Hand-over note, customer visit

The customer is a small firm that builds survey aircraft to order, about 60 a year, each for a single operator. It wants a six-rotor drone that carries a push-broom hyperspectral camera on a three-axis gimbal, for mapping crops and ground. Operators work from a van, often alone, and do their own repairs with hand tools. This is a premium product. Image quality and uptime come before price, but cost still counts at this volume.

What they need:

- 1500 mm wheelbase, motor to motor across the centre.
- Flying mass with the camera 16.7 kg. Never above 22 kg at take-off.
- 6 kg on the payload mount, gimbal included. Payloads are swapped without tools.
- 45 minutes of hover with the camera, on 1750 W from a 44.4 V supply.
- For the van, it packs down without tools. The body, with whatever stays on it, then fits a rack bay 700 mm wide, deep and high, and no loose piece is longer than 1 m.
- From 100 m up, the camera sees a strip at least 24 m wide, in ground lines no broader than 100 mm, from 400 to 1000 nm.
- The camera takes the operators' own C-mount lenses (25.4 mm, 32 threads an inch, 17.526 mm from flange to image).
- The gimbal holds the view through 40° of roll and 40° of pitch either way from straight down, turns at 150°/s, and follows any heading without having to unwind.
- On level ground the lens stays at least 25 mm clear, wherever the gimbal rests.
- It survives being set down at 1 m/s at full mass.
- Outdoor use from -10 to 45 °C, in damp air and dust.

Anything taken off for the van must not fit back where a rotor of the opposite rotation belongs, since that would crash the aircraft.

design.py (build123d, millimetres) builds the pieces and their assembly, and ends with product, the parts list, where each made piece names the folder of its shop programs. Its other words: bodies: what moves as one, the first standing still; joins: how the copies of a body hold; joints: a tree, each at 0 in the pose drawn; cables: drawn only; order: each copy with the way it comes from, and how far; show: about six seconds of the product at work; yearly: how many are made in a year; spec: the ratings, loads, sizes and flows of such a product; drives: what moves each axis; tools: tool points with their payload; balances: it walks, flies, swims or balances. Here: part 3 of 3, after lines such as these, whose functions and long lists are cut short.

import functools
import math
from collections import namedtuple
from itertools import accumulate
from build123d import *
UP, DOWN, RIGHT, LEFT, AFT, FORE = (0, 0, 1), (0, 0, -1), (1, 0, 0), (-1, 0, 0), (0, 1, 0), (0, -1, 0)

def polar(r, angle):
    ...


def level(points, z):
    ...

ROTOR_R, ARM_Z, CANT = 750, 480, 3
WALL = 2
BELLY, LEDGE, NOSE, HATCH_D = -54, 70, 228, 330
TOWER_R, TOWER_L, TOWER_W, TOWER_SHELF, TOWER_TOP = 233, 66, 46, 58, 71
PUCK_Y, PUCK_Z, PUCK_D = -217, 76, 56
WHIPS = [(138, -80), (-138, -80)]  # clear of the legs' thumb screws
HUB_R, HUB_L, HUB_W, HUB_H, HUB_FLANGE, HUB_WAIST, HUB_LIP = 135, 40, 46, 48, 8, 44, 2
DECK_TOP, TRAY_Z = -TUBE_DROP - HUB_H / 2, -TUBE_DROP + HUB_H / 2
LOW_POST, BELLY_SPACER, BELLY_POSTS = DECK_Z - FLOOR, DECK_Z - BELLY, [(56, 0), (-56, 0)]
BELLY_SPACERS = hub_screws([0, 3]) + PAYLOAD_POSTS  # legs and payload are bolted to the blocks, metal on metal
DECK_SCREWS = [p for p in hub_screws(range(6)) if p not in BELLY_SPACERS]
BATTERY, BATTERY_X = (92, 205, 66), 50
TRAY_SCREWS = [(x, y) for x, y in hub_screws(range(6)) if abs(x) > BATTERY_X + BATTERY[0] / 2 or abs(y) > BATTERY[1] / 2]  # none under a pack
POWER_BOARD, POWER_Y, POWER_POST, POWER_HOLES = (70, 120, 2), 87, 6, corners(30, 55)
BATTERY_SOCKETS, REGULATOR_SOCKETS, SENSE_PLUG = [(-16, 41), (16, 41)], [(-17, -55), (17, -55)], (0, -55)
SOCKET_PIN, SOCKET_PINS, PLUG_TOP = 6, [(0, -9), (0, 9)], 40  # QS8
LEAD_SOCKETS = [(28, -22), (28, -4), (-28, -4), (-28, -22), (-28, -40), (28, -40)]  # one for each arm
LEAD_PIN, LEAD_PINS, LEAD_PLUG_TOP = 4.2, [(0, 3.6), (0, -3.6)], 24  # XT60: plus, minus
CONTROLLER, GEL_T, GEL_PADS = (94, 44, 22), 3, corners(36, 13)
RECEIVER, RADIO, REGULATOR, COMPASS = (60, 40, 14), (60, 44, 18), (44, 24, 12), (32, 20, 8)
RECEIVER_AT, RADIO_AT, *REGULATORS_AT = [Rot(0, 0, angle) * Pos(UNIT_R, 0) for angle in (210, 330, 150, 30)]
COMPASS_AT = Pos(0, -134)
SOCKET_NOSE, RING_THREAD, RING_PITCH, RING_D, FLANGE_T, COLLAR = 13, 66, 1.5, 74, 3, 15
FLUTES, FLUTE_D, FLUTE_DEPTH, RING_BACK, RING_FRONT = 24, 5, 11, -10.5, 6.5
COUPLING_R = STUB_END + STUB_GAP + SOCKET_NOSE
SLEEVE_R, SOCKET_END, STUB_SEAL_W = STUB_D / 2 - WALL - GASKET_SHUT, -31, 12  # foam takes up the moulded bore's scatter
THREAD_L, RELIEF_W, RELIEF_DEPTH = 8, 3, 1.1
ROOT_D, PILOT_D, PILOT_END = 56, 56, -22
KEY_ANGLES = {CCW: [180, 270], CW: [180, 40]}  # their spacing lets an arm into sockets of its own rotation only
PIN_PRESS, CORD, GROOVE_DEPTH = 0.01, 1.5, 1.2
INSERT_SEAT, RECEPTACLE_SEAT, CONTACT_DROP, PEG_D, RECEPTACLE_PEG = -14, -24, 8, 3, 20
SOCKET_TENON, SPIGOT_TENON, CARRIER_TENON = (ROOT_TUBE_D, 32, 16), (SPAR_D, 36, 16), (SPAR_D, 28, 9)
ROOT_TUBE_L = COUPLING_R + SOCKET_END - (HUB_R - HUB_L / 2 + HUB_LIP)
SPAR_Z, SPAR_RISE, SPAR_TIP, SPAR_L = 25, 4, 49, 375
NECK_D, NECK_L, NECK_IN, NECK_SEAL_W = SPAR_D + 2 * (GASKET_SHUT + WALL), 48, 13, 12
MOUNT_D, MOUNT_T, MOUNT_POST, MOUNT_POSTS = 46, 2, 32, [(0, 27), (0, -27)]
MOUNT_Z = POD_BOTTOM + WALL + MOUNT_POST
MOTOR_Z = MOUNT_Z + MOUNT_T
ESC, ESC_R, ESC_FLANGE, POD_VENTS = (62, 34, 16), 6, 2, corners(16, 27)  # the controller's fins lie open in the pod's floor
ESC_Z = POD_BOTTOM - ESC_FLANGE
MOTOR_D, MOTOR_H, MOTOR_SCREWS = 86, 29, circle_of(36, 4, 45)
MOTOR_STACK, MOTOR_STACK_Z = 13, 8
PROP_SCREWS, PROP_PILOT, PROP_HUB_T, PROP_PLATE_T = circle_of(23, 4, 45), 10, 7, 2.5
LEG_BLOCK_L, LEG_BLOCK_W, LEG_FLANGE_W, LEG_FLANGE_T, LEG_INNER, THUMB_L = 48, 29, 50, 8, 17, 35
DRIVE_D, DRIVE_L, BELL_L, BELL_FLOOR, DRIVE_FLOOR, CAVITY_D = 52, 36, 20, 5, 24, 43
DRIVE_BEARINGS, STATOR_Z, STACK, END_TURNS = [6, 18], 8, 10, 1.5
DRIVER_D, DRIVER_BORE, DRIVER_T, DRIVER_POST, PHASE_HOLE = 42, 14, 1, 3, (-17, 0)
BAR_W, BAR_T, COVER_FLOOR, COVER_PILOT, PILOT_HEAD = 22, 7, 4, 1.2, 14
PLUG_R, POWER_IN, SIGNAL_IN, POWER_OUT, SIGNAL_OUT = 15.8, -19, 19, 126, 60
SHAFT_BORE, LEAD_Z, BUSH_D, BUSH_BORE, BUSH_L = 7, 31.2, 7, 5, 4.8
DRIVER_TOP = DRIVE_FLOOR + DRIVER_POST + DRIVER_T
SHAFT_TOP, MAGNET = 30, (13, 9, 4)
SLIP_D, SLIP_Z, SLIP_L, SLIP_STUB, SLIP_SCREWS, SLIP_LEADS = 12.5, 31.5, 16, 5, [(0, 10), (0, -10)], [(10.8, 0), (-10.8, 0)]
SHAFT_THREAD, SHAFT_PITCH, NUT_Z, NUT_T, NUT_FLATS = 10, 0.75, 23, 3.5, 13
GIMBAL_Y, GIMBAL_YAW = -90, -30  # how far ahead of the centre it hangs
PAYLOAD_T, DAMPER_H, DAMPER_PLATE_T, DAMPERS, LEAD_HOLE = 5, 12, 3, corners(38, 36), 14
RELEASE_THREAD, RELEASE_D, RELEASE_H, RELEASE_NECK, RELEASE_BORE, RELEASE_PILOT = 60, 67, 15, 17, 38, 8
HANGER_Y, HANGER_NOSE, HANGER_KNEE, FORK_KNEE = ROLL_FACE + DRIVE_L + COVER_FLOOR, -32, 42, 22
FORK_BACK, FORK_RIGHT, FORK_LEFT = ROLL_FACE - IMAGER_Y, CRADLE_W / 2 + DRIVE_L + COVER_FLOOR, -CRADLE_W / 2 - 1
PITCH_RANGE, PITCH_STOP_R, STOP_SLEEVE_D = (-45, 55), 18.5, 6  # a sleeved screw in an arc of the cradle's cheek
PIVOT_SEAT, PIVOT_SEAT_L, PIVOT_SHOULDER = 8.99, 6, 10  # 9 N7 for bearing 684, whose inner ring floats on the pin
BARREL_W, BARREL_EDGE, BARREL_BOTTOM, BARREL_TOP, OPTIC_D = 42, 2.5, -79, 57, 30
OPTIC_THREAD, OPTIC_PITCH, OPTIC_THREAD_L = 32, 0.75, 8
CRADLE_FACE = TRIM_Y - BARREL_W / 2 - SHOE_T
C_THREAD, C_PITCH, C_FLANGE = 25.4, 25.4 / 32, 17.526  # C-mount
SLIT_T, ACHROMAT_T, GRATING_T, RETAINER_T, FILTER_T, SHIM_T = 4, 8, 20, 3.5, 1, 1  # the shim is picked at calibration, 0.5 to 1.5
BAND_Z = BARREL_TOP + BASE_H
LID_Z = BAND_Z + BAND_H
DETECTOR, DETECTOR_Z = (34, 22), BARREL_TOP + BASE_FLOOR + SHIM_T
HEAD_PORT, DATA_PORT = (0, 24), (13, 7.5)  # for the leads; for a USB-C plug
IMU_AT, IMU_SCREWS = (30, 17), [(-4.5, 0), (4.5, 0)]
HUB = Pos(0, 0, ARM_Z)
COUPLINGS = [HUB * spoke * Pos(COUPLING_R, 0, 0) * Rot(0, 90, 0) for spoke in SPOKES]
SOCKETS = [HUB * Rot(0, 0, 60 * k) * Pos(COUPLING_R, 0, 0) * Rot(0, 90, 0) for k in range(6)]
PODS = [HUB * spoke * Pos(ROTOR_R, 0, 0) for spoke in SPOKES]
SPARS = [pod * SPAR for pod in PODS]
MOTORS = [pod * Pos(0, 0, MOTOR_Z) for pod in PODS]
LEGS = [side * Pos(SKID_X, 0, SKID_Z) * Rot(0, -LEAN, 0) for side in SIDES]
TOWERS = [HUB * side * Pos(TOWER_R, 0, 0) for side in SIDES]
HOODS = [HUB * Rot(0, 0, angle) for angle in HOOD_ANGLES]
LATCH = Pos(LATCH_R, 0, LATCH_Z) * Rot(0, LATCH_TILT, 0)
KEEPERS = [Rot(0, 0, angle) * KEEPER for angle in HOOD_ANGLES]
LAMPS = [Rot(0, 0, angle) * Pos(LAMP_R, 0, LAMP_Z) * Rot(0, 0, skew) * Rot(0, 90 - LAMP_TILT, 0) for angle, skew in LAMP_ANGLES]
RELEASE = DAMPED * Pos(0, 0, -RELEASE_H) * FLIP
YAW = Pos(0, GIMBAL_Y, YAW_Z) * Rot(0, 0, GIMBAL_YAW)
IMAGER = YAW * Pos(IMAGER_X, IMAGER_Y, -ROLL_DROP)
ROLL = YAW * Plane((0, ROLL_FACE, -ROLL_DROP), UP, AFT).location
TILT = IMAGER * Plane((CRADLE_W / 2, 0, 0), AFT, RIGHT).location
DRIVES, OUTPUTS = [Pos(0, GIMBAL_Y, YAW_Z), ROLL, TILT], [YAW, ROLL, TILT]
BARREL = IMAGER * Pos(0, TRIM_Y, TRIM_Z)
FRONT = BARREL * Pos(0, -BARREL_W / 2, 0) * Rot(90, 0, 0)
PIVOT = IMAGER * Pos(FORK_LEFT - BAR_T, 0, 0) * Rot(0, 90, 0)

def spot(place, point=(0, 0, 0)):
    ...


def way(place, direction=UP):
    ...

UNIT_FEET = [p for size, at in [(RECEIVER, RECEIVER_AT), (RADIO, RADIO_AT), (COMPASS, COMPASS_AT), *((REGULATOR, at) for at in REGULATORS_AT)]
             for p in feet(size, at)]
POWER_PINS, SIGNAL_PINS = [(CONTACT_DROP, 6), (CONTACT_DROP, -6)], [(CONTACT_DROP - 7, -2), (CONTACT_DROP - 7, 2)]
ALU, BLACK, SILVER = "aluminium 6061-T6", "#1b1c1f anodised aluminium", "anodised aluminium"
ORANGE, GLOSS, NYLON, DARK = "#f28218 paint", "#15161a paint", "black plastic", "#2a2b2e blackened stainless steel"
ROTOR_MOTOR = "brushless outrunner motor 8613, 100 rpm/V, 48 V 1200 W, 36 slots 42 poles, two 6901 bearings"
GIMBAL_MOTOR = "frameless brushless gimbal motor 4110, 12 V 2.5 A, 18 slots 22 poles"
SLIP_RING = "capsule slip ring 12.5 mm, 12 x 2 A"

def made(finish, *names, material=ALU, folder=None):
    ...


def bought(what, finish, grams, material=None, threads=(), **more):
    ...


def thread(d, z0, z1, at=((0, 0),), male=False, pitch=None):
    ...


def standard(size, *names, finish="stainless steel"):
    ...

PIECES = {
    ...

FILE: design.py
    **made(BLACK, "Battery tray", "Port cover", material="aluminium 5052-H32"), **made(BLACK, "Strut", "Skid", material="aluminium 7075-T6"),
    **made(SILVER, "Lock ring", "Skid tee", "Balance shoe", "Imager body", "Head base", "Head lid"),
    **made("stainless steel", "Drive shaft", "Preload nut", material="stainless steel 303"),
    **made("green", "Power board", "Driver board", material="FR4"),

    "Canopy latch": bought("miniature over-centre draw latch, spring clip", "blackened steel", 7, "stainless steel 304"),
    "Latch keeper": bought("keeper for a miniature draw latch", "stainless steel", 2, "stainless steel 304"),
    "Heading antenna": bought("GNSS L1/L2 patch antenna 38 mm, self-adhesive", "white plastic", 24),
    "Compass puck": bought("GNSS and compass puck 56 mm, CAN, 5 V 0.5 W", NYLON, 28),
    "Position lamp": bought("panel LED lamp 6 mm, orange, 5 V 0.2 W", "#e8641c plastic", 2),
    "Whip antenna": bought("2.4 GHz whip antenna with SMA bulkhead", NYLON, 10, threads=thread(6.35, 0, 9, male=True, pitch=0.706)),
    "Antenna nut": bought("SMA nut 1/4-36", "stainless steel", 0.5, threads=thread(6.35, 0, 2, pitch=0.706)),
    "Arming switch": bought("sealed push switch M7, 5 V", NYLON, 4, threads=thread(7, -WALL, 3, male=True, pitch=0.75)),
    "Switch nut": bought("panel nut M7x0.75", "stainless steel", 1, threads=thread(7, 0, 2, pitch=0.75)),
    "Deck post": bought("hexagon standoff M4x16, female", SILVER, 1.4, ALU, thread(4, 0, LOW_POST)),
    "Belly spacer": bought("round spacer 10 x 4.3 x 18", SILVER, 3.1, ALU),
    "Mount post": bought("round standoff 8 x 32, M3 female", SILVER, 3.7, ALU, thread(3, 0, MOUNT_POST)),
    "Board post": bought("hexagon standoff M3x6, male-female", SILVER, 0.4, ALU, thread(3, POWER_POST, 1) + thread(3, 0, -4, male=True)),
    "Stop post": bought("round standoff 8 x 45, M4 male", BLACK, 6.2, ALU, thread(4, 0, -6, male=True)),
    "Root tube": bought("roll-wrapped carbon tube 40 x 38, 0/45/90 plies, cut to length", NYLON, 28, "carbon fibre"),
    "Spar": bought("roll-wrapped carbon tube 32 x 30, 0/45/90 plies, cut to length", NYLON, 57, "carbon fibre"),
    "Stub seal": bought("self-adhesive closed-cell EPDM foam tape 12 x 3", "black foam", 1, "foam"),
    "Neck seal": bought("self-adhesive closed-cell EPDM foam tape 12 x 3", "black foam", 0.6, "foam"),
    "Lead socket": bought("XT60 board socket, 30 A, 60 A peak", "yellow plastic", 3.5),
    "Lead plug": bought("XT60 plug, 30 A, 60 A peak", "yellow plastic", 3.5),
    "Battery": bought("semi-solid lithium battery pack 6S 22.2 V 32 Ah with protection and thermistor", "#39414d plastic", 2650),
    "Battery strap": bought("hook-and-loop strap 20 x 400", "red fabric", 7, "fabric", flexible=True),
    "Battery socket": bought("QS8 board socket, 110 A, 180 A peak", NYLON, 22),
    "Battery plug": bought("QS8-S anti-spark plug, 110 A, 180 A peak", NYLON, 24),
    "Gel pad": bought("self-adhesive damping foam pad 14 x 14 x 3", "grey foam", 0.3, "foam"),
    "Flight controller": bought("triple-redundant flight controller with IMU and barometer, 5 V 3 W", "#d8671a plastic", 75),
    "Navigation receiver": bought("two-antenna RTK GNSS receiver with PPS output, 5 V 1.5 W", BLACK, 45),
    "Radio link": bought("command and video radio, 2.4 GHz, two antenna sockets, 5 V 6 W", BLACK, 70),
    "Compass": bought("magnetometer module, CAN, 5 V 0.2 W", NYLON, 8),
    "Avionics regulator": bought("step-down regulator 60 V to 5 V 5 A, fused", BLACK, 25),
    "Payload regulator": bought("step-down regulator 60 V to 12 V 8 A, fused", BLACK, 28),

    "Arm receptacle": bought("round connector insert, female, keyed, floating contacts, 2 x 40 A + 2 signal", NYLON, 14, "PA6"),
    "Arm plug": bought("round connector insert, male, keyed, 2 x 40 A + 2 signal", NYLON, 16, "PA6"),
    **{name: {"bought": f"ORING {bore}x{CORD}", "material": "rubber EPDM"}
       for name, bore in (("Spigot O-ring", 53), ("Lock O-ring", ROOT_D), ("Release O-ring", DRIVE_D))},
    "Speed controller": bought("sensorless brushless speed controller (ESC) 52 V 60 A, potted in a finned case, bullet plugs", BLACK, 62),
    "Motor base": bought(ROTOR_MOTOR, BLACK, 40, ALU, thread(4, 0, 6, MOTOR_SCREWS)),
    "Motor stator": bought(ROTOR_MOTOR, "copper", 155),
    "Motor bearing outer": bought(ROTOR_MOTOR, "stainless steel", 7),
    "Motor bearing inner": bought(ROTOR_MOTOR, "stainless steel", 3),
    "Motor rotor": bought(ROTOR_MOTOR, "#15161a paint", 70),
    "Motor bell": bought(ROTOR_MOTOR, BLACK, 42, ALU, thread(3, MOTOR_H, 23, PROP_SCREWS)),
    "Propeller CCW": bought("carbon propeller 28 x 9.2 inch, CCW", "#4a4d53 plastic", 85, "carbon fibre"),
    "Propeller CW": bought("carbon propeller 28 x 9.2 inch, CW", "#4a4d53 plastic", 85, "carbon fibre"),

    "Thumb screw": bought("knurled thumb screw DIN 464 M4x35, nylon locking patch", "blackened steel", 10, "stainless steel 304",
                          thread(4, 0, -THUMB_L, male=True)),
    "Front skid cap": bought("rubber tube cap 16 mm, black", "black rubber", 12, "rubber EPDM"),
    "Rear skid cap": bought("rubber tube cap 16 mm, red", "red rubber", 12, "rubber EPDM"),
    "Grommet": bought("rubber grommet 14 x 10 x 2", "black rubber", 0.4, "rubber EPDM"),
    "Damper": bought("fail-safe silicone vibration mount 20 x 12, M4 male-female, stud cut to 4.5, 100 N", "black rubber", 9,
                     threads=thread(4, 0, PAYLOAD_T - 0.5, male=True) + thread(4, -DAMPER_H, 6.5 - DAMPER_H)),
    "Payload receptacle": bought("round spring-pin connector, keyed, 8 x 5 A", NYLON, 5, "PA6"),
    "Payload plug": bought("round contact-pad connector, keyed, 8 x 5 A", NYLON, 5, "PA6"),
    "Gimbal stator": bought(GIMBAL_MOTOR, "copper", 60),
    "Gimbal rotor": bought(GIMBAL_MOTOR, "nickel steel", 26),
    "Encoder magnet": bought("diametric encoder ring magnet 13 x 9 x 4, N45SH", "nickel steel", 2.1),
    "Slip ring": bought(SLIP_RING, NYLON, 6), "Slip ring rotor": bought(SLIP_RING, NYLON, 2),
    "Slip ring sleeve": bought("silicone sleeve 5 x 7 x 4", "black rubber", 0.1, "silicone"),
    "Pitch buffer": bought("rubber sleeve 3 x 6 x 7", "black rubber", 0.2, "rubber EPDM"),
    "Roll buffer": bought("rubber sleeve 8 x 11 x 8", "black rubber", 0.4, "rubber EPDM"),
    "Pivot pin": bought("shoulder screw 4 x 10, M3, with thread lock patch", DARK, 1.7, "stainless steel 304",
                        thread(3, -PIVOT_SHOULDER, -PIVOT_SHOULDER - 4, male=True)),
    "Lead bush": bought("slit rubber cable bush 7 x 5 x 4.8", "black rubber", 0.2, "rubber EPDM"),
    "Head bush": bought("slit rubber sleeve 7 x 5 x 10", "black rubber", 0.2, "rubber EPDM"),
    "Data cap": bought("rubber dust cap for USB-C", "black rubber", 0.4, "silicone"),
    "Blanking plug": bought("rubber blanking plug 7", "black rubber", 0.3, "rubber EPDM"),
    "Cable tie": bought("cable tie 2.5 x 100, weatherproof", NYLON, 0.3, "PA6", flexible=True),
    "Driver spacer": bought("nylon spacer 4 x 2.2 x 3", "white plastic", 0.1, "PA6"),
    "Inertial sensor": bought("IMU module, attitude and rates on CAN at 1 kHz, bus in and out, 12 V 0.3 W", NYLON, 3),
    "Objective": bought("C-mount lens 35 mm f/2.6, 400 to 1000 nm", BLACK, 150, threads=thread(C_THREAD, 0, 4, male=True, pitch=C_PITCH)),
    "Slit": bought("mounted optical slit 30 um x 9.5 mm, in a keyed cell", BLACK, 6, ALU),
    "Collimator": bought("achromat 30 mm, f 40, collimating", "clear", 16, "glass"),
    "Focusing lens": bought("achromat 30 mm, f 45, focusing", "clear", 16, "glass"),
    "Grating": bought("prism-grating-prism element 30 mm, holographic", "clear", 28, "glass"),
    "Order filter": bought("order-sorting glass 13 x 9 x 1, long-pass over the rows beyond 700 nm", "clear", 0.3, "glass"),
    "Detector": bought("board camera, CMOS 1920 x 1200, USB 3, 5 V 2.5 W", "green plastic", 14),
    "Computer": bought("single-board computer, 16 GB, 512 GB drive, CAN, USB-C, 12 V 8 W", "green plastic", 55),
    "Computer thermal pad": bought("self-adhesive soft thermal pad 26 x 26 x 1.5", "blue rubber", 3, "silicone"),

    **standard("BEARING 6800", "Drive bearing outer", "Drive bearing inner"), **standard("BEARING 684 with 2RS seals", "Pivot bearing outer", "Pivot bearing inner"),
    **standard("ISO2338 3x10", "Key pin"), **standard("ISO2338 3x8", "Coding pin"), **standard("ISO2338 3x18", "Release pin"),
    **standard("ISO2338 2x8", "Slit pin"), **standard("ISO7089 M4", "Belly washer"), **standard("ISO7089 M2", "Detector washer"),
    **standard("RIVET 2x3", "Keeper rivet"), **standard("TAPPING 2.2x6.5", "Latch screw", "Computer screw", "Cowl screw"),
    **standard("ISO7380 M3x4", "Socket screw", "Tube screw", "Spar screw"), **standard("ISO7380 M3x6", "Board screw", "Unit screw"),
    **standard("ISO7380 M3x8", "Mount screw", "Release screw", "Base screw"), **standard("ISO7380 M3x8", "Balance screw", finish=DARK),
    **standard("ISO7380 M3x10", "Pod screw", "Port screw"), **standard("ISO7380 M3x10", "Cradle screw", finish=DARK),
    **standard("ISO7380 M3x12", "Output screw", "Link screw", finish=DARK),
    **standard("ISO7380 M3x14", "Hub screw", "Stop screw", finish=DARK), **standard("ISO7380 M3x30", "Tee screw", finish=DARK),
    **standard("ISO7380 M4x8", "Deck screw", "Tray screw", "Block screw", "Belly screw", "Damper screw"), **standard("ISO7380 M4x30", "Payload screw"),
    **standard("ISO4762 M4x20", "Motor screw"), **standard("ISO4762 M4x35", "Leg screw", finish=DARK),
    **standard("ISO4762 M2x6", "Slip ring screw", "Driver screw"), **standard("ISO4762 M2x8", "Sensor screw", "Detector screw"),
    **standard("ISO4762 M2.5x10", "Cover screw", finish=DARK), **standard("ISO4762 M2.5x20", "Neck screw"), **standard("ISO4762 M3x20", "Head screw"),
}
for name, threads in {
    **dict.fromkeys(("Arm socket", "Arm socket CW"), thread(RING_THREAD, 0, -THREAD_L, male=True, pitch=RING_PITCH)),
    "Lock ring": thread(RING_THREAD, RING_BACK, 0, pitch=RING_PITCH),
    "Release socket": thread(RELEASE_THREAD, 0, -THREAD_L, male=True, pitch=RING_PITCH),
    "Release ring": thread(RELEASE_THREAD, RING_BACK, 0, pitch=RING_PITCH),
    "Drive shaft": thread(SHAFT_THREAD, NUT_Z + NUT_T, NUT_Z - 1, male=True, pitch=SHAFT_PITCH), "Preload nut": thread(SHAFT_THREAD, 0, NUT_T, pitch=SHAFT_PITCH),
    "Imager body": thread(OPTIC_THREAD, BARREL_BOTTOM, BARREL_BOTTOM + OPTIC_THREAD_L, pitch=OPTIC_PITCH)
    + thread(OPTIC_THREAD, BARREL_TOP, BARREL_TOP - OPTIC_THREAD_L, pitch=OPTIC_PITCH),
    "Lens mount": thread(OPTIC_THREAD, 8.5, 4.5, male=True, pitch=OPTIC_PITCH) + thread(C_THREAD, 0, 5.5, pitch=C_PITCH),
    "Retaining ring": thread(OPTIC_THREAD, 0, RETAINER_T, male=True, pitch=OPTIC_PITCH),
}.items():
    PIECES[name]["threads"] = threads


def some(name, count=1, k=0):
    """The k-th set of so many copies."""
    return [f"{name}-{k * count + i + 1}" for i in range(count)]


def one(name, k=0):
    """The copy at station k; the front arms and the two hands of propeller and coupling have names of their own."""
    if name in ("Arm", "Pod cowl") and k >= 4:
        return f"Front {name.lower()}-{k - 3}"
    if name in ("Arm socket", "Arm spigot"):
        return f"{name}{' CW' * (k % 2)}-{k // 2 + 1}"
    return f"Propeller {'CW' if k % 2 else 'CCW'}-{k // 2 + 1}" if name == "Propeller" else f"{name}-{k + 1}"


def rotor_side(k):
    return [one(n, k) for n in ("Motor bell", "Motor rotor")] + some("Motor bearing inner", 2, k)


def drive_fixed(k):
    return ([one(n, k) for n in ("Drive housing", "Gimbal stator", "Driver board")] + [one(n, k - 1) for n in ("Drive cover", "Lead bush")]
            + some("Cover screw", 4, k - 1) + some("Link screw", 4, k - 1)
            + some("Drive bearing outer", 2, k) + some("Driver spacer", 2, k) + some("Driver screw", 2, k))


def drive_output(k):
    return [one(n, k) for n in ("Drive bell", "Gimbal rotor", "Drive shaft", "Preload nut", "Encoder magnet")] + some("Drive bearing inner", 2, k)


def joined(a, b, how, count=1):
    return [[one(a, k), b if b[-1].isdigit() else one(b, k), how] for k in range(count)]


# ======== Order of assembly
def put(copies, place=Pos(), direction=UP, travel=25):
    return {"put": [copies] if isinstance(copies, str) else copies, "from": way(place, direction), "travel": travel}


def group(name, steps, place=Pos(), direction=UP, travel=60):
    return [{"group": name, "steps": steps}, put("@" + name, place, direction, travel)]


def copies_in(steps):
    return [copy for step in steps for copy in step.get("put") or copies_in(step["steps"]) if not copy.startswith("@")]


def socket_steps(k):
    """The six sockets are bonded into their blocks in one jig, which sets the cant."""
    place = SOCKETS[k]
    return [*group(f"socket {k + 1}", [put(one("Arm socket", k)), put(one("Stub seal", k), place, DOWN, 50), put(one("Root tube", k), place, DOWN, 40),
                                       put(one("Socket screw", k)), put(one("Arm receptacle", k), place, travel=40)], place, travel=180),
            put(one("Tube screw", k), travel=90)]


def arm_steps(k):
    coupling, pod, spar = COUPLINGS[k], PODS[k], SPARS[k]
    tip_screw, root_screw = some("Spar screw", 2, k)
    cowl = [put(one("Motor mount", k), pod), put(some("Mount post", 2, k), pod, DOWN), put(some("Mount screw", 2, k), pod),
            put(one("Pod cowl", k), pod), put(some("Cowl screw", 3, k), pod, DOWN)]
    return group(f"arm {k + 1}", [
        put(one("Arm spigot", k)), put(one("Key pin", k), coupling, LEFT), put(one("Coding pin", k), coupling, (*polar(1, KEY_ANGLES[(-1) ** k][1]), 0)),
        put(one("Spigot O-ring", k), coupling, DOWN), put(one("Arm plug", k), coupling, DOWN),
        *group(f"lock ring {k + 1}", [put(one("Lock ring", k)), put(one("Lock O-ring", k), coupling)], coupling, travel=90),
        put(one("Spar", k), spar, DOWN, 40), put(root_screw, spar, RIGHT),
        put(one("Neck seal", k), spar, DOWN, NECK_L + 5), put(one("Arm", k), spar, DOWN, NECK_L + 5),
        {"put": [one("Motor carrier", k)], "path": [way(spar, (0, 0, -CARRIER_TENON[1] - 1)), way(spar, (45, 0, 0))]}, put(tip_screw, spar, RIGHT),
        *group(f"cowl {k + 1}", cowl, pod), put([one("Motor base", k), one("Motor stator", k), *some("Motor bearing outer", 2, k), *rotor_side(k)], pod),
        put(some("Motor screw", 4, k), pod, DOWN, 45), put(one("Speed controller", k), pod, DOWN), put(some("Pod screw", 2, k), pod, DOWN)],
        coupling, travel=40)


def leg_steps(k):
    leg = LEGS[k]
    return [*group(f"leg {k + 1}", [put(one("Skid tee", k)), put(one("Skid", k), direction=FORE, travel=280), put(one("Strut", k), leg),
                                    put(one("Tee screw", k), leg, FORE, 40), put(one("Front skid cap", k), direction=FORE, travel=35),
                                    put(one("Rear skid cap", k), direction=AFT, travel=35)], leg, DOWN), put(one("Thumb screw", k), leg, FORE, THUMB_L + 5)]


def drive_steps(k):
    drive = DRIVES[k]
    front, rear = zip(some("Drive bearing outer", 2, k), some("Drive bearing inner", 2, k))
    rotor = [put(one("Drive bell", k)), put(one("Drive shaft", k), drive, DOWN, 35), put(one("Gimbal rotor", k), drive)]
    return [put(one("Drive housing", k)), put(one("Gimbal stator", k), drive, DOWN), put(list(front), drive, DOWN), put(list(rear), drive),
            *group(f"gimbal rotor {k + 1}", rotor, drive, DOWN), put(one("Preload nut", k), drive), put(one("Encoder magnet", k), drive),
            put(some("Driver spacer", 2, k), drive), put(one("Driver board", k), drive), put(some("Driver screw", 2, k), drive),
            put(one("Lead bush", k - 1) if k else "Blanking plug-1", drive, RIGHT)]


OPTICAL_TRAIN = ["Long spacer-1", "Collimator-1", "Short spacer-1", "Grating-1", "Short spacer-2", "Focusing lens-1", "Long spacer-2", "Retaining ring-1"]
IMAGER_STEPS = [put("Imager body-1"), put("Slit pin-1", FRONT), put("Slit-1", direction=DOWN), put("Lens mount-1", direction=DOWN),
                *(put(copy, travel=130) for copy in OPTICAL_TRAIN), put("Head base-1"), put(some("Base screw", 4), travel=40),
                put("Port cover-1", FRONT), put("Balance shoe-1", FRONT), put(some("Port screw", 2), FRONT), put("Focus shim-1", travel=40),
                *group("detector", [put("Detector-1"), put("Order filter-1", direction=DOWN)]), put(some("Detector washer", 2), travel=40),
                put(some("Detector screw", 2), travel=40), put("Head bush-1"), put("Head band-1"), put("Computer-1"),
                put(some("Computer screw", 4)), put("Computer thermal pad-1"), put("Head lid-1"), put(some("Head screw", 4), direction=DOWN, travel=40),
                put("Data cap-1", IMAGER, LEFT), put("Objective-1", direction=DOWN)]
# Each drive is shut only after its leads are threaded and plugged: the roll drive last, on the hanging arm
CRADLE_STEPS = [*drive_steps(2), put("Cradle-1", TILT, DOWN), put(some("Cradle screw", 4), TILT, DOWN), put("Inertial sensor-1", IMAGER, AFT, 50),
                put(some("Sensor screw", 2), IMAGER, AFT, 50), put("Drive cover-2", TILT), put(some("Cover screw", 4, 1), TILT)]
# The pivot pin goes in before the link screws, so that the pitch drive settles on the bearing's line
FORK_STEPS = [*drive_steps(1), put("Fork-1", ROLL, DOWN), put(some("Output screw", 4, 1), ROLL, DOWN),
              put(["Pivot bearing outer-1", "Pivot bearing inner-1"], PIVOT, DOWN), *group("cradle", CRADLE_STEPS, IMAGER, FORE),
              put("Pivot pin-1", PIVOT, DOWN), put(some("Link screw", 4, 1), TILT), put("Stop screw-1", PIVOT, DOWN), put("Pitch buffer-1", PIVOT),
              put(some("Stop post", 2), ROLL), put(some("Roll buffer", 2), ROLL), *group("imager", IMAGER_STEPS)[:1],
              {"put": ["@imager"], "path": [way(IMAGER, (0, 10, 0)), [0, 0, 170]]}, put(some("Balance screw", 2), FRONT)]
# The release ring goes on before the yaw drive does, so that its O-ring passes nothing but the neck's lead-in
NECK_STEPS = [put("Release spigot-1"), put("Release pin-1"), *group("release ring", [put("Release ring-1"), put("Release O-ring-1")], direction=DOWN),
              put(["Slip ring-1", "Slip ring rotor-1"], direction=DOWN),
              put(some("Slip ring screw", 2), direction=DOWN), put("Slip ring sleeve-1", direction=DOWN), put("Payload plug-1")]
GIMBAL_STEPS = [*drive_steps(0), *group("release spigot", NECK_STEPS), put(some("Neck screw", 4), travel=35),
                put("Hanging arm-1", direction=DOWN), put(some("Output screw", 4), direction=DOWN), put("Drive cover-1", ROLL, DOWN),
                put(some("Link screw", 4), ROLL), *group("fork", FORK_STEPS, ROLL, DOWN), put(some("Cover screw", 4), ROLL),
                {"put": some("Cable tie", 3), "in_place": "tied"}]
DECK_STEPS = [put("Deck-1"), put([one("Hub block", k) for k in (1, 2, 4, 5)]), put(some("Block screw", len(DECK_SCREWS)), direction=DOWN),
              put(["Navigation receiver-1", "Radio link-1", "Compass-1", "Avionics regulator-1", "Payload regulator-1", *some("Board post", 4)]),
              put(some("Unit screw", len(UNIT_FEET))), *group("power board", [put("Power board-1"), put(some("Battery socket", 2) + some("Lead socket", 6))]),
              put(some("Board screw", 4)), put(some("Gel pad", 4)), put("Flight controller-1")]
# Arms and gimbal are drawn home by turning their rings, not pushed on shut; the latches are screwed on open, then closed
ORDER = [
    put("Body shell-1"),
    put(some("Antenna tower", 2), travel=70), put(some("Heading antenna", 2)), put(some("Tower lid", 2)), put(some("Vent hood", 4), travel=50),
    put("Nose fairing-1", travel=70), put("Compass puck-1"), *(put(one("Position lamp", k), lamp) for k, lamp in enumerate(LAMPS)),
    {"put": ["Arming switch-1"], "path": [[0, -110, 0], [0, 0, 100]]}, put("Switch nut-1", direction=AFT), put("Grommet-1"),
    put(some("Whip antenna", 2), direction=DOWN), put(some("Antenna nut", 2), travel=130),
    put(some("Deck post", 2), travel=130), put(some("Belly washer", 2), direction=DOWN), put(some("Belly screw", 2), direction=DOWN),
    *group("deck", DECK_STEPS, travel=130), put(some("Deck screw", 2), travel=130), put(["Hub block-1", "Hub block-4"], travel=130),
    put(some("Belly spacer", len(BELLY_SPACERS)), direction=DOWN), put(some("Leg socket", 2), direction=DOWN), put(some("Leg screw", 8), direction=DOWN, travel=40),
    *(step for k in range(6) for step in socket_steps(k)), put(some("Lead plug", 6), travel=100),
    put("Payload plate-1", direction=DOWN), put(some("Payload screw", 4), direction=DOWN), put(some("Damper", 4), direction=DOWN),
    *group("release socket", [put("Release socket-1"), put("Payload receptacle-1", direction=DOWN), put("Damper plate-1"), put(some("Release screw", 4))],
           direction=DOWN), put(some("Damper screw", 4), direction=DOWN),
    *leg_steps(0), *leg_steps(1),
    put("Battery tray-1", travel=90), put(some("Battery pad", 2), travel=90), put(some("Tray screw", len(TRAY_SCREWS)), travel=90),
    *group("gimbal", GIMBAL_STEPS, direction=DOWN, travel=15),
    *(step for k in range(6) for step in arm_steps(k)),
    put("Canopy gasket-1"), put(some("Battery", 2), travel=90), {"put": some("Battery strap", 4), "in_place": "threaded"},
    put(some("Battery plug", 2), travel=100),
    *group("canopy", [put("Canopy-1"), *(step for k, keeper in enumerate(KEEPERS)
                                         for step in (put(one("Latch keeper", k), keeper), put(some("Keeper rivet", 2, k), keeper)))]),
    *(step for k, hood in enumerate(HOODS) for step in (put(one("Canopy latch", k), KEEPERS[k]), put(some("Latch screw", 2, k), hood * LATCH))),
    *(put(copies, PODS[k]) for k in range(6) for copies in (one("Propeller", k), one("Hub plate", k), some("Hub screw", 4, k))),
]


# ======== Wiring
def via(place, *points, body="frame"):
    return [(body, Vector(spot(place, p))) for p in points]


def lead(d, colour, *runs):
    """A cable along straight runs from corner to corner, each corner rounded."""
    stops = [stop for run in runs for stop in run]
    runs = [b[1] - a[1] for a, b in zip(stops, stops[1:])]
    through = [(*stops[0], runs[0])]
    for (body, corner), before, after in zip(stops[1:], runs, runs[1:]):
        room = min(before.length * (0.95 if before is runs[0] else 0.48), after.length * (0.95 if after is runs[-1] else 0.48))
        back = min(max(4 * d * math.tan(math.radians(before.get_angle(after)) / 2), 2 * d), room)
        through += [(body, corner - before.normalized() * back, before), (body, corner + after.normalized() * back, after)]
    through.append((*stops[-1], runs[-1]))
    return {"d": d, "finish": f"{colour} rubber", "through": [[body, list(p), list(t.normalized())] for body, p, t in through]}


def abreast(d, count, *runs):
    """The corners of so many leads that lie side by side along one way."""
    stops = [stop for run in runs for stop in run]
    runs = [(b[1] - a[1]).normalized() for a, b in zip(stops, stops[1:])]
    sides = [runs[0].cross(runs[1]).normalized() * (d + 0.1)]
    for before, after in zip(runs, runs[1:] + runs[-1:]):
        sides.append(sides[-1] - before * sides[-1].dot(before + after) / before.dot(before + after))
    return [[(body, point + side * ((count - 1) / 2 - k)) for (body, point), side in zip(stops, sides)] for k in range(count)]


def twin(d, colours, *runs):
    """Two leads, out and back."""
    return [lead(d, colour, stops) for colour, stops in zip(colours, abreast(d, 2, *runs))]


def loom(starts, ends, *runs):
    """The gimbal's plus, minus and signal lead, from one pair of power and signal sockets to the next."""
    plus, minus, signal = abreast(LOOM_D, 3, starts[:1], *runs, ends[:1])
    return [lead(LOOM_D, "black", stops) for stops in (plus, minus, [starts[1], *signal[1:-1], ends[1]])]


def on_power_board(x, y, z=0):
    return x, y + POWER_Y, DECK_TOP + POWER_POST + POWER_BOARD[2] + z


def on_unit(at, size, x, y):
    """A socket on top of a boxed unit, toward that end and side."""
    return tuple(spot(at, (x * (size[0] / 2 - 4), y * (size[1] / 2 - 3), DECK_TOP + size[2])))


def hop(start, end, z, *between):
    """Up from one socket, along at height z, and down into the other."""
    return via(HUB, start, *level([start[:2], *between, end[:2]], z), end)

def arm_leads(k):
    """On the left side the pair makes half a twist in the root tube, to reach the same contacts as on the right."""
    coupling, pod, leads = COUPLINGS[k], PODS[k], []
    (u, v), esc_top = LEAD_SOCKETS[k], ESC_Z + ESC[2]
    side, rear = math.copysign(1, u), k in (1, 2)
    for colour, d, (x, y), drop, inboard in [
        *((colour, 3.2, pin, -22,
           [on_power_board(u, v + dv, LEAD_PLUG_TOP), on_power_board(u, v + dv, LEAD_PLUG_TOP + (17 if rear else 13)),
            *[(side * (56 + 2 * dv), POWER_Y + v + dv - 18, 3)] * (not rear)]) for colour, pin, (_, dv) in zip(POLES, POWER_PINS, LEAD_PINS)),
        ("white", 1.8, (SIGNAL_PINS[0][0], 0), -14, [(side * 38, (10, 14, 14, 10, -12, -12)[k], z) for z in (SOCKET_FLOOR, -8)]),
    ]:
        mouth = (x, side * y, HUB_R - COUPLING_R - (14 if rear else 36))
        twist = [(x + y / 2, 0, SOCKET_END - ROOT_TUBE_L / 2)] * (side < 0 and colour in POLES)
        leads += [lead(d, colour, via(HUB, *inboard), via(coupling, mouth, *twist, (x, y, RECEPTACLE_SEAT - 11))),
                  lead(d, colour, via(coupling, (x, y, 0)), via(SPARS[k], (6 - x, -y / 2, SPAR_L - 40)),
                       via(pod, (drop, y / 2, SPAR_Z + 3 - x), (drop, y / 2, esc_top)))]
    return leads + [lead(3.2, "black", via(pod, (26, y, esc_top), (26, y, MOUNT_Z - 6), (29, y + 2, MOTOR_Z + MOTOR_STACK_Z - 2))) for y in (6, 10, 14)]


def sockets(k, *angles):
    return via(DRIVES[k], *level([polar(PLUG_R, angle) for angle in angles], DRIVER_TOP + 0.5), body=LINKS[k])


def into_drive(k):
    return via(DRIVES[k], (42, 0, DRIVE_L + 2.3), (32, 0, LEAD_Z), (18.5, 0, LEAD_Z), body=LINKS[k])


def through_shaft(k):
    return via(DRIVES[k], (0, 0, DRIVER_TOP + 8), body=LINKS[k]) + via(OUTPUTS[k], (0, 0, -BAR_T - 1.5), body=LINKS[k + 1])


POLES, LINKS, LOOM_D = ("red", "black"), ("frame", "yaw link", "roll link", "imager"), 1.4
SOCKET_FLOOR, RELEASE_TOP = DECK_TOP + GEL_T + 10, spot(RELEASE, (0, 0, -13))[2] - ARM_Z
BUS_LEADS = [
    *(lead(6.2, colour, via(HUB, (math.copysign(BATTERY_X + dy, x), BATTERY[1] / 2, 54 + dy), (x, y + dy + POWER_Y, 54 + dy), on_power_board(x, y + dy, PLUG_TOP)))
      for (x, y), poles in zip(BATTERY_SOCKETS, (POLES, POLES[::-1])) for (_, dy), colour in zip(SOCKET_PINS, poles)),
    *(core for socket, at in zip(REGULATOR_SOCKETS, REGULATORS_AT) for core in twin(1.8, POLES, hop(on_power_board(*socket), on_unit(at, REGULATOR, -1, 1), -3))),
    lead(1.8, "grey", hop(on_power_board(*SENSE_PLUG), (27, 14, SOCKET_FLOOR), -6)),
    *twin(1.8, POLES, hop(on_unit(REGULATORS_AT[0], REGULATOR, 1, 1), (-27, 14, SOCKET_FLOOR), -12)),
    lead(1.8, "grey", hop((-27, -9, SOCKET_FLOOR), on_unit(RECEIVER_AT, RECEIVER, -1, -1), -7)),
    lead(1.8, "grey", hop((27, -9, SOCKET_FLOOR), on_unit(RADIO_AT, RADIO, -1, 1), -7)),
    lead(1.8, "grey", hop((-27, -15, SOCKET_FLOOR), on_unit(COMPASS_AT, COMPASS, -1, 1), -12)),
    lead(1.8, "grey", via(HUB, (27, -15, SOCKET_FLOOR), (27, -15, -10), (0, PUCK_Y + 6, -10), (0, PUCK_Y + 6, PUCK_Z - 5))),
    lead(1.8, "grey", via(HUB, (-27, 9, SOCKET_FLOOR), (-27, 9, 2), (0, 50, 2), (0, 160, 2), (0, NOSE - 19, 0))),
    *(lead(1.8, "grey", via(HUB, (s * 38, -15.5, SOCKET_FLOOR), (s * 38, -15.5, -12), (s * 130, -40, -12)), via(HUB * lamp, (0, 0, -35), (0, 0, -12)))
      for s, lamp in zip((-1, 1), LAMPS)),
    *(lead(1.8, "black", via(HUB, start, (*start[:2], 0), (s * 165, -45, 0), (s * 200, -18, 24)),
           via(tower, (22, 0, 20), (22, 0, TOWER_SHELF + 6.5), (12, 0, TOWER_SHELF + 6.5)))
      for s, tower in zip((1, -1), TOWERS) for start in [on_unit(RECEIVER_AT, RECEIVER, 1, s)]),
    *(lead(1.8, "black", hop(on_unit(RADIO_AT, RADIO, 1, s), (*whip, BELLY + 9), -5, *between)) for s, whip, between in zip((1, -1), WHIPS, ([], [(60, -66)]))),
    *twin(1.8, POLES, hop(on_unit(REGULATORS_AT[1], REGULATOR, 1, -1), (2, GIMBAL_Y + 1, RELEASE_TOP), -13, (60, -35))),
    *(lead(1.8, "grey", hop(start, (x, GIMBAL_Y + y, RELEASE_TOP), -9)) for start, x, y in [
        ((27, -12, SOCKET_FLOOR), -1.5, 2.5), (on_unit(RECEIVER_AT, RECEIVER, -1, 1), -2.5, 0), (on_unit(RADIO_AT, RADIO, -1, -1), -0.5, -2.5)]),
]
IMU_IN, IMU_OUT = (via(IMAGER, *[(IMU_AT[0] + x, CRADLE_FACE + 2, IMU_AT[1] + z) for x in (2, -2)], body="imager") for z in (-7, 7))
GIMBAL_LEADS = [
    *loom(via(RELEASE, (4, 1, -2), (4, -2, -2)), sockets(0, POWER_IN, SIGNAL_IN), via(DRIVES[0], *((*SLIP_LEADS[0], z) for z in (47, 33)))),
    *loom(sockets(0, POWER_OUT, SIGNAL_OUT), via(DRIVES[0], (-1, 0, SLIP_Z + SLIP_L), (-1, -2, SLIP_Z + SLIP_L)),
          via(DRIVES[0], (-10.5, 8, 30.5), (*SLIP_LEADS[1], 32), (*SLIP_LEADS[1], 57))),
    *loom(via(YAW, (0, 0, SHAFT_TOP - 5), (0, 1.5, SHAFT_TOP - 5), body="yaw link"), sockets(1, POWER_IN, SIGNAL_IN),
          via(YAW, (0, 0, -BAR_T - 1.5), (0, HANGER_Y - HANGER_KNEE, -BAR_T - 1.5), (0, HANGER_Y - 1.3, -BAR_T - HANGER_KNEE), body="yaw link"), into_drive(1)),
    *loom(sockets(1, POWER_OUT, SIGNAL_OUT), sockets(2, POWER_IN, SIGNAL_IN), through_shaft(1),
          via(IMAGER, (FORK_RIGHT - FORK_KNEE, FORK_BACK - BAR_T - 1.5, 0), (FORK_RIGHT - 1.3, FORK_BACK - BAR_T - FORK_KNEE, 0), body="roll link"),
          into_drive(2)),
    *loom(sockets(2, POWER_OUT, SIGNAL_OUT), IMU_IN, through_shaft(2), via(IMAGER, (IMU_AT[0], CRADLE_FACE + 3, 0), body="imager")),
    *loom(IMU_OUT, via(BARREL, (4, 8.5, LID_Z - 0.8), (-4, 8.5, LID_Z - 0.8), body="imager"),
          via(BARREL, (26, -22, 34), (25, 25, 34), (*HEAD_PORT, 38), (*HEAD_PORT, LID_Z - 3), body="imager")),
    lead(0.3, "blue", via(BARREL, (0, -10, DETECTOR_Z + 10), (0, -30, BAND_Z), (0, -26, LID_Z - 0.8), (0, -14.5, LID_Z - 0.8), body="imager")),
    *(lead(2, "yellow", via(drive, (*PHASE_HOLE, DRIVE_FLOOR + DRIVER_POST), (*PHASE_HOLE, STATOR_Z + STACK + END_TURNS), body=body))
      for drive, body in zip(DRIVES, LINKS)),
]
SPIN = {f"rotor {k + 1}": (-1) ** k for k in range(6)}


def flying(turns, **gimbal):
    return {"move": {**{name: 360 * turns * hand for name, hand in SPIN.items()}, **{f"gimbal {axis}": angle for axis, angle in gimbal.items()}},
            "seconds": 1.5, "steady": True}


product = {
    "name": "Hexacopter drone with hyperspectral camera",
    "yearly": 60,
    "pieces": PIECES,
    "bodies": {
        "frame": ["Body shell-1"],
        **{f"propeller {k + 1}": [*rotor_side(k), one("Propeller", k), one("Hub plate", k), *some("Hub screw", 4, k)] for k in range(6)},
        "yaw link": [*drive_output(0), "Hanging arm-1", "Slip ring rotor-1", "Slip ring sleeve-1", *some("Cable tie", 2), *some("Output screw", 4), *drive_fixed(1)],
        "roll link": [*drive_output(1), "Fork-1", "Cable tie-3", *some("Output screw", 4, 1), "Pivot bearing outer-1", *drive_fixed(2),
                      "Stop screw-1", "Pitch buffer-1", *some("Stop post", 2), *some("Roll buffer", 2)],
        "imager": [*drive_output(2), "Cradle-1", *some("Cradle screw", 4), "Pivot bearing inner-1", "Pivot pin-1", "Inertial sensor-1",
                   *some("Sensor screw", 2), *some("Balance screw", 2), *copies_in(IMAGER_STEPS)],
    },
    "joins": [
        *joined("Canopy gasket", "Body shell-1", "glue"), *joined("Vent hood", "Body shell-1", "glue", 4), *joined("Antenna tower", "Body shell-1", "glue", 2),
        *joined("Heading antenna", "Antenna tower", "glue", 2),
        *joined("Tower lid", "Antenna tower", "glue", 2),  # a bead of sealant that is cut for service
        *joined("Nose fairing", "Body shell-1", "glue"), *joined("Compass puck", "Nose fairing", "glue"), *joined("Position lamp", "Body shell-1", "glue", 2),
        *joined("Order filter", "Detector", "glue"), *joined("Slit pin", "Imager body", "press"), *joined("Computer thermal pad", "Computer", "glue"),
        *joined("Grating", "Imager body", "glue"), *joined("Battery pad", "Battery tray-1", "glue", 2),
        *joined("Battery socket", "Power board-1", "solder", 2), *joined("Lead socket", "Power board-1", "solder", 6),
        *joined("Battery plug", "Battery socket", "press", 2), *joined("Lead plug", "Lead socket", "press", 6),  # held by sprung contacts and pulled by hand
        *joined("Gel pad", "Deck-1", "glue", 4), *joined("Gel pad", "Flight controller-1", "glue", 4),
        *joined("Root tube", "Hub block", "glue", 6), *joined("Root tube", "Arm socket", "glue", 6),
        *joined("Spar", "Arm spigot", "glue", 6), *joined("Spar", "Motor carrier", "glue", 6),
        *joined("Neck seal", "Spar", "glue", 6), *joined("Stub seal", "Arm socket", "glue", 6), *joined("Arm receptacle", "Arm socket", "glue", 6), *joined("Arm plug", "Arm spigot", "glue", 6),
        *joined("Key pin", "Arm spigot", "press", 6), *joined("Coding pin", "Arm spigot", "press", 6),
        *joined("Skid", "Skid tee", "glue", 2), *joined("Strut", "Skid tee", "glue", 2),
        *joined("Front skid cap", "Skid", "press", 2), *joined("Rear skid cap", "Skid", "press", 2),
        *joined("Payload receptacle", "Release socket", "glue"), *joined("Payload plug", "Release spigot", "glue"), *joined("Release pin", "Release spigot", "press"),
        *joined("Gimbal stator", "Drive housing", "glue", 3), *joined("Gimbal rotor", "Drive bell", "glue", 3), *joined("Drive shaft", "Drive bell", "press", 3),
        *joined("Encoder magnet", "Drive shaft", "glue", 3), *joined("Blanking plug", "Drive housing", "press"),
        *([one("Lead bush", k), one("Drive housing", k + 1), "press"] for k in range(2)),
        *joined("Cable tie", "Hanging arm-1", "tie", 2), ["Cable tie-3", "Fork-1", "tie"],
        # Screwed home, then held by removable thread lock
        *joined("Preload nut", "Drive shaft", "glue", 3), *joined("Retaining ring", "Imager body", "glue"), *joined("Lens mount", "Imager body", "glue"),
        *([one("Drive bearing outer", k), one("Drive housing", k // 2), "press"] for k in range(6)),
        *joined("Pivot bearing outer", "Fork", "press"), *joined("Pitch buffer", "Stop screw", "press"), *joined("Roll buffer", "Stop post", "press", 2),
        *joined("Slip ring sleeve", "Slip ring rotor", "press"), *joined("Slip ring sleeve", "Drive shaft", "press"),
        *joined("Head bush", "Head base", "press"), *joined("Data cap", "Computer", "press"),
    ],
    "joints": [
        *({"name": f"rotor {k + 1}", "type": "hinge", "on": "frame", "moves": f"propeller {k + 1}", "at": spot(motor, (0, 0, 12)), "axis": way(motor)}
          for k, motor in enumerate(MOTORS)),
        {"name": "gimbal yaw", "type": "hinge", "on": "frame", "moves": "yaw link", "at": spot(YAW), "axis": way(YAW)},  # endless, on its slip ring
        {"name": "gimbal roll", "type": "hinge", "on": "yaw link", "moves": "roll link", "at": spot(ROLL), "axis": way(ROLL), "range": [-45, 45]},
        # Head and lens both reach beyond the fork, so the imager swings about the nadir only
        {"name": "gimbal pitch", "type": "hinge", "on": "roll link", "moves": "imager", "at": spot(TILT), "axis": way(TILT), "range": PITCH_RANGE},
    ],
    "drives": [
        # Hover at 22 kg takes 1.24 N m, four fifths of the rating.
        *({"joint": name, "by": [one("Motor stator", k), one("Motor rotor", k)], "rated": 1.55, "peak": 2.4, "speed": 25200} for k, name in enumerate(SPIN)),
        # Direct drives of about 0.18 N m/A
        *({"joint": f"gimbal {axis}", "by": [one("Gimbal stator", k), one("Gimbal rotor", k)], "rated": 0.25, "peak": 0.45, "speed": 180}
          for k, axis in enumerate(("yaw", "roll", "pitch"))),
    ],
    "tools": [{"on": "Release socket-1", "at": spot(RELEASE), "payload_kg": 6}],  # all that hangs here, gimbal and imager included
    "balances": True,
    # 44.4 V, 40 A in hover, 140 A peak: two 22.2 V packs with their own protection, 8 AWG to the QS8 plugs, in series on the power board.
    #   Each rotor, 23 A peak: a 30 A fuse, an XT60 and a 14 AWG pair through the arm plug to its 60 A controller, three phases on to the
    #   stator; no encoder, no brake. Each regulator: a 5 A fuse, an XT30 and a 20 AWG pair. A fault opens its own branch only.
    # 5 V, 5 A: avionics regulator to the flight controller, which feeds receiver, radio, both compasses and the lamps over their leads,
    #   reads the current sensor, and sends each controller its throttle on a twisted pair. Coaxial leads reach the four antennas.
    # 12 V, 4 A on two cores a pole: payload regulator through grommet and quick release to the yaw driver board, then through the slip ring
    #   and the hollow shafts to the roll and pitch boards, the inertial sensor and the computer, which feeds the detector (USB 3, flat cable).
    #   Each board drives its stator (2.5 A peak) and reads its magnet with a 14-bit encoder; the three share a limit of 3 A.
    # Beside it run five signal cores: one CAN pair with its ground, which joins flight controller, all three boards, inertial sensor and
    #   computer; the receiver's PPS, which times the scan lines; and preview video to the radio. Each board closes its own stabilising
    #   loop on the attitude and rates that the inertial sensor sends to all, 1000 times a second.
    # Stop: the arming switch at the tail and the radio's motor cut shut off all throttle outputs; the battery plugs isolate the aircraft.
    "cables": [*(cable for k in range(6) for cable in arm_leads(k)), *BUS_LEADS, *GIMBAL_LEADS],
    "order": ORDER,
    "show": [flying(3, yaw=30, pitch=-40), flying(6, yaw=180, pitch=0, roll=30), flying(9, yaw=-120, pitch=25, roll=-30), flying(12, yaw=0, pitch=0, roll=0)],
    "spec": {"grams": 16700, "volts": 44.4, "watts": 1750, "run_hours": 0.75, "celsius": [-10, 45], "use": "outdoor"},
}
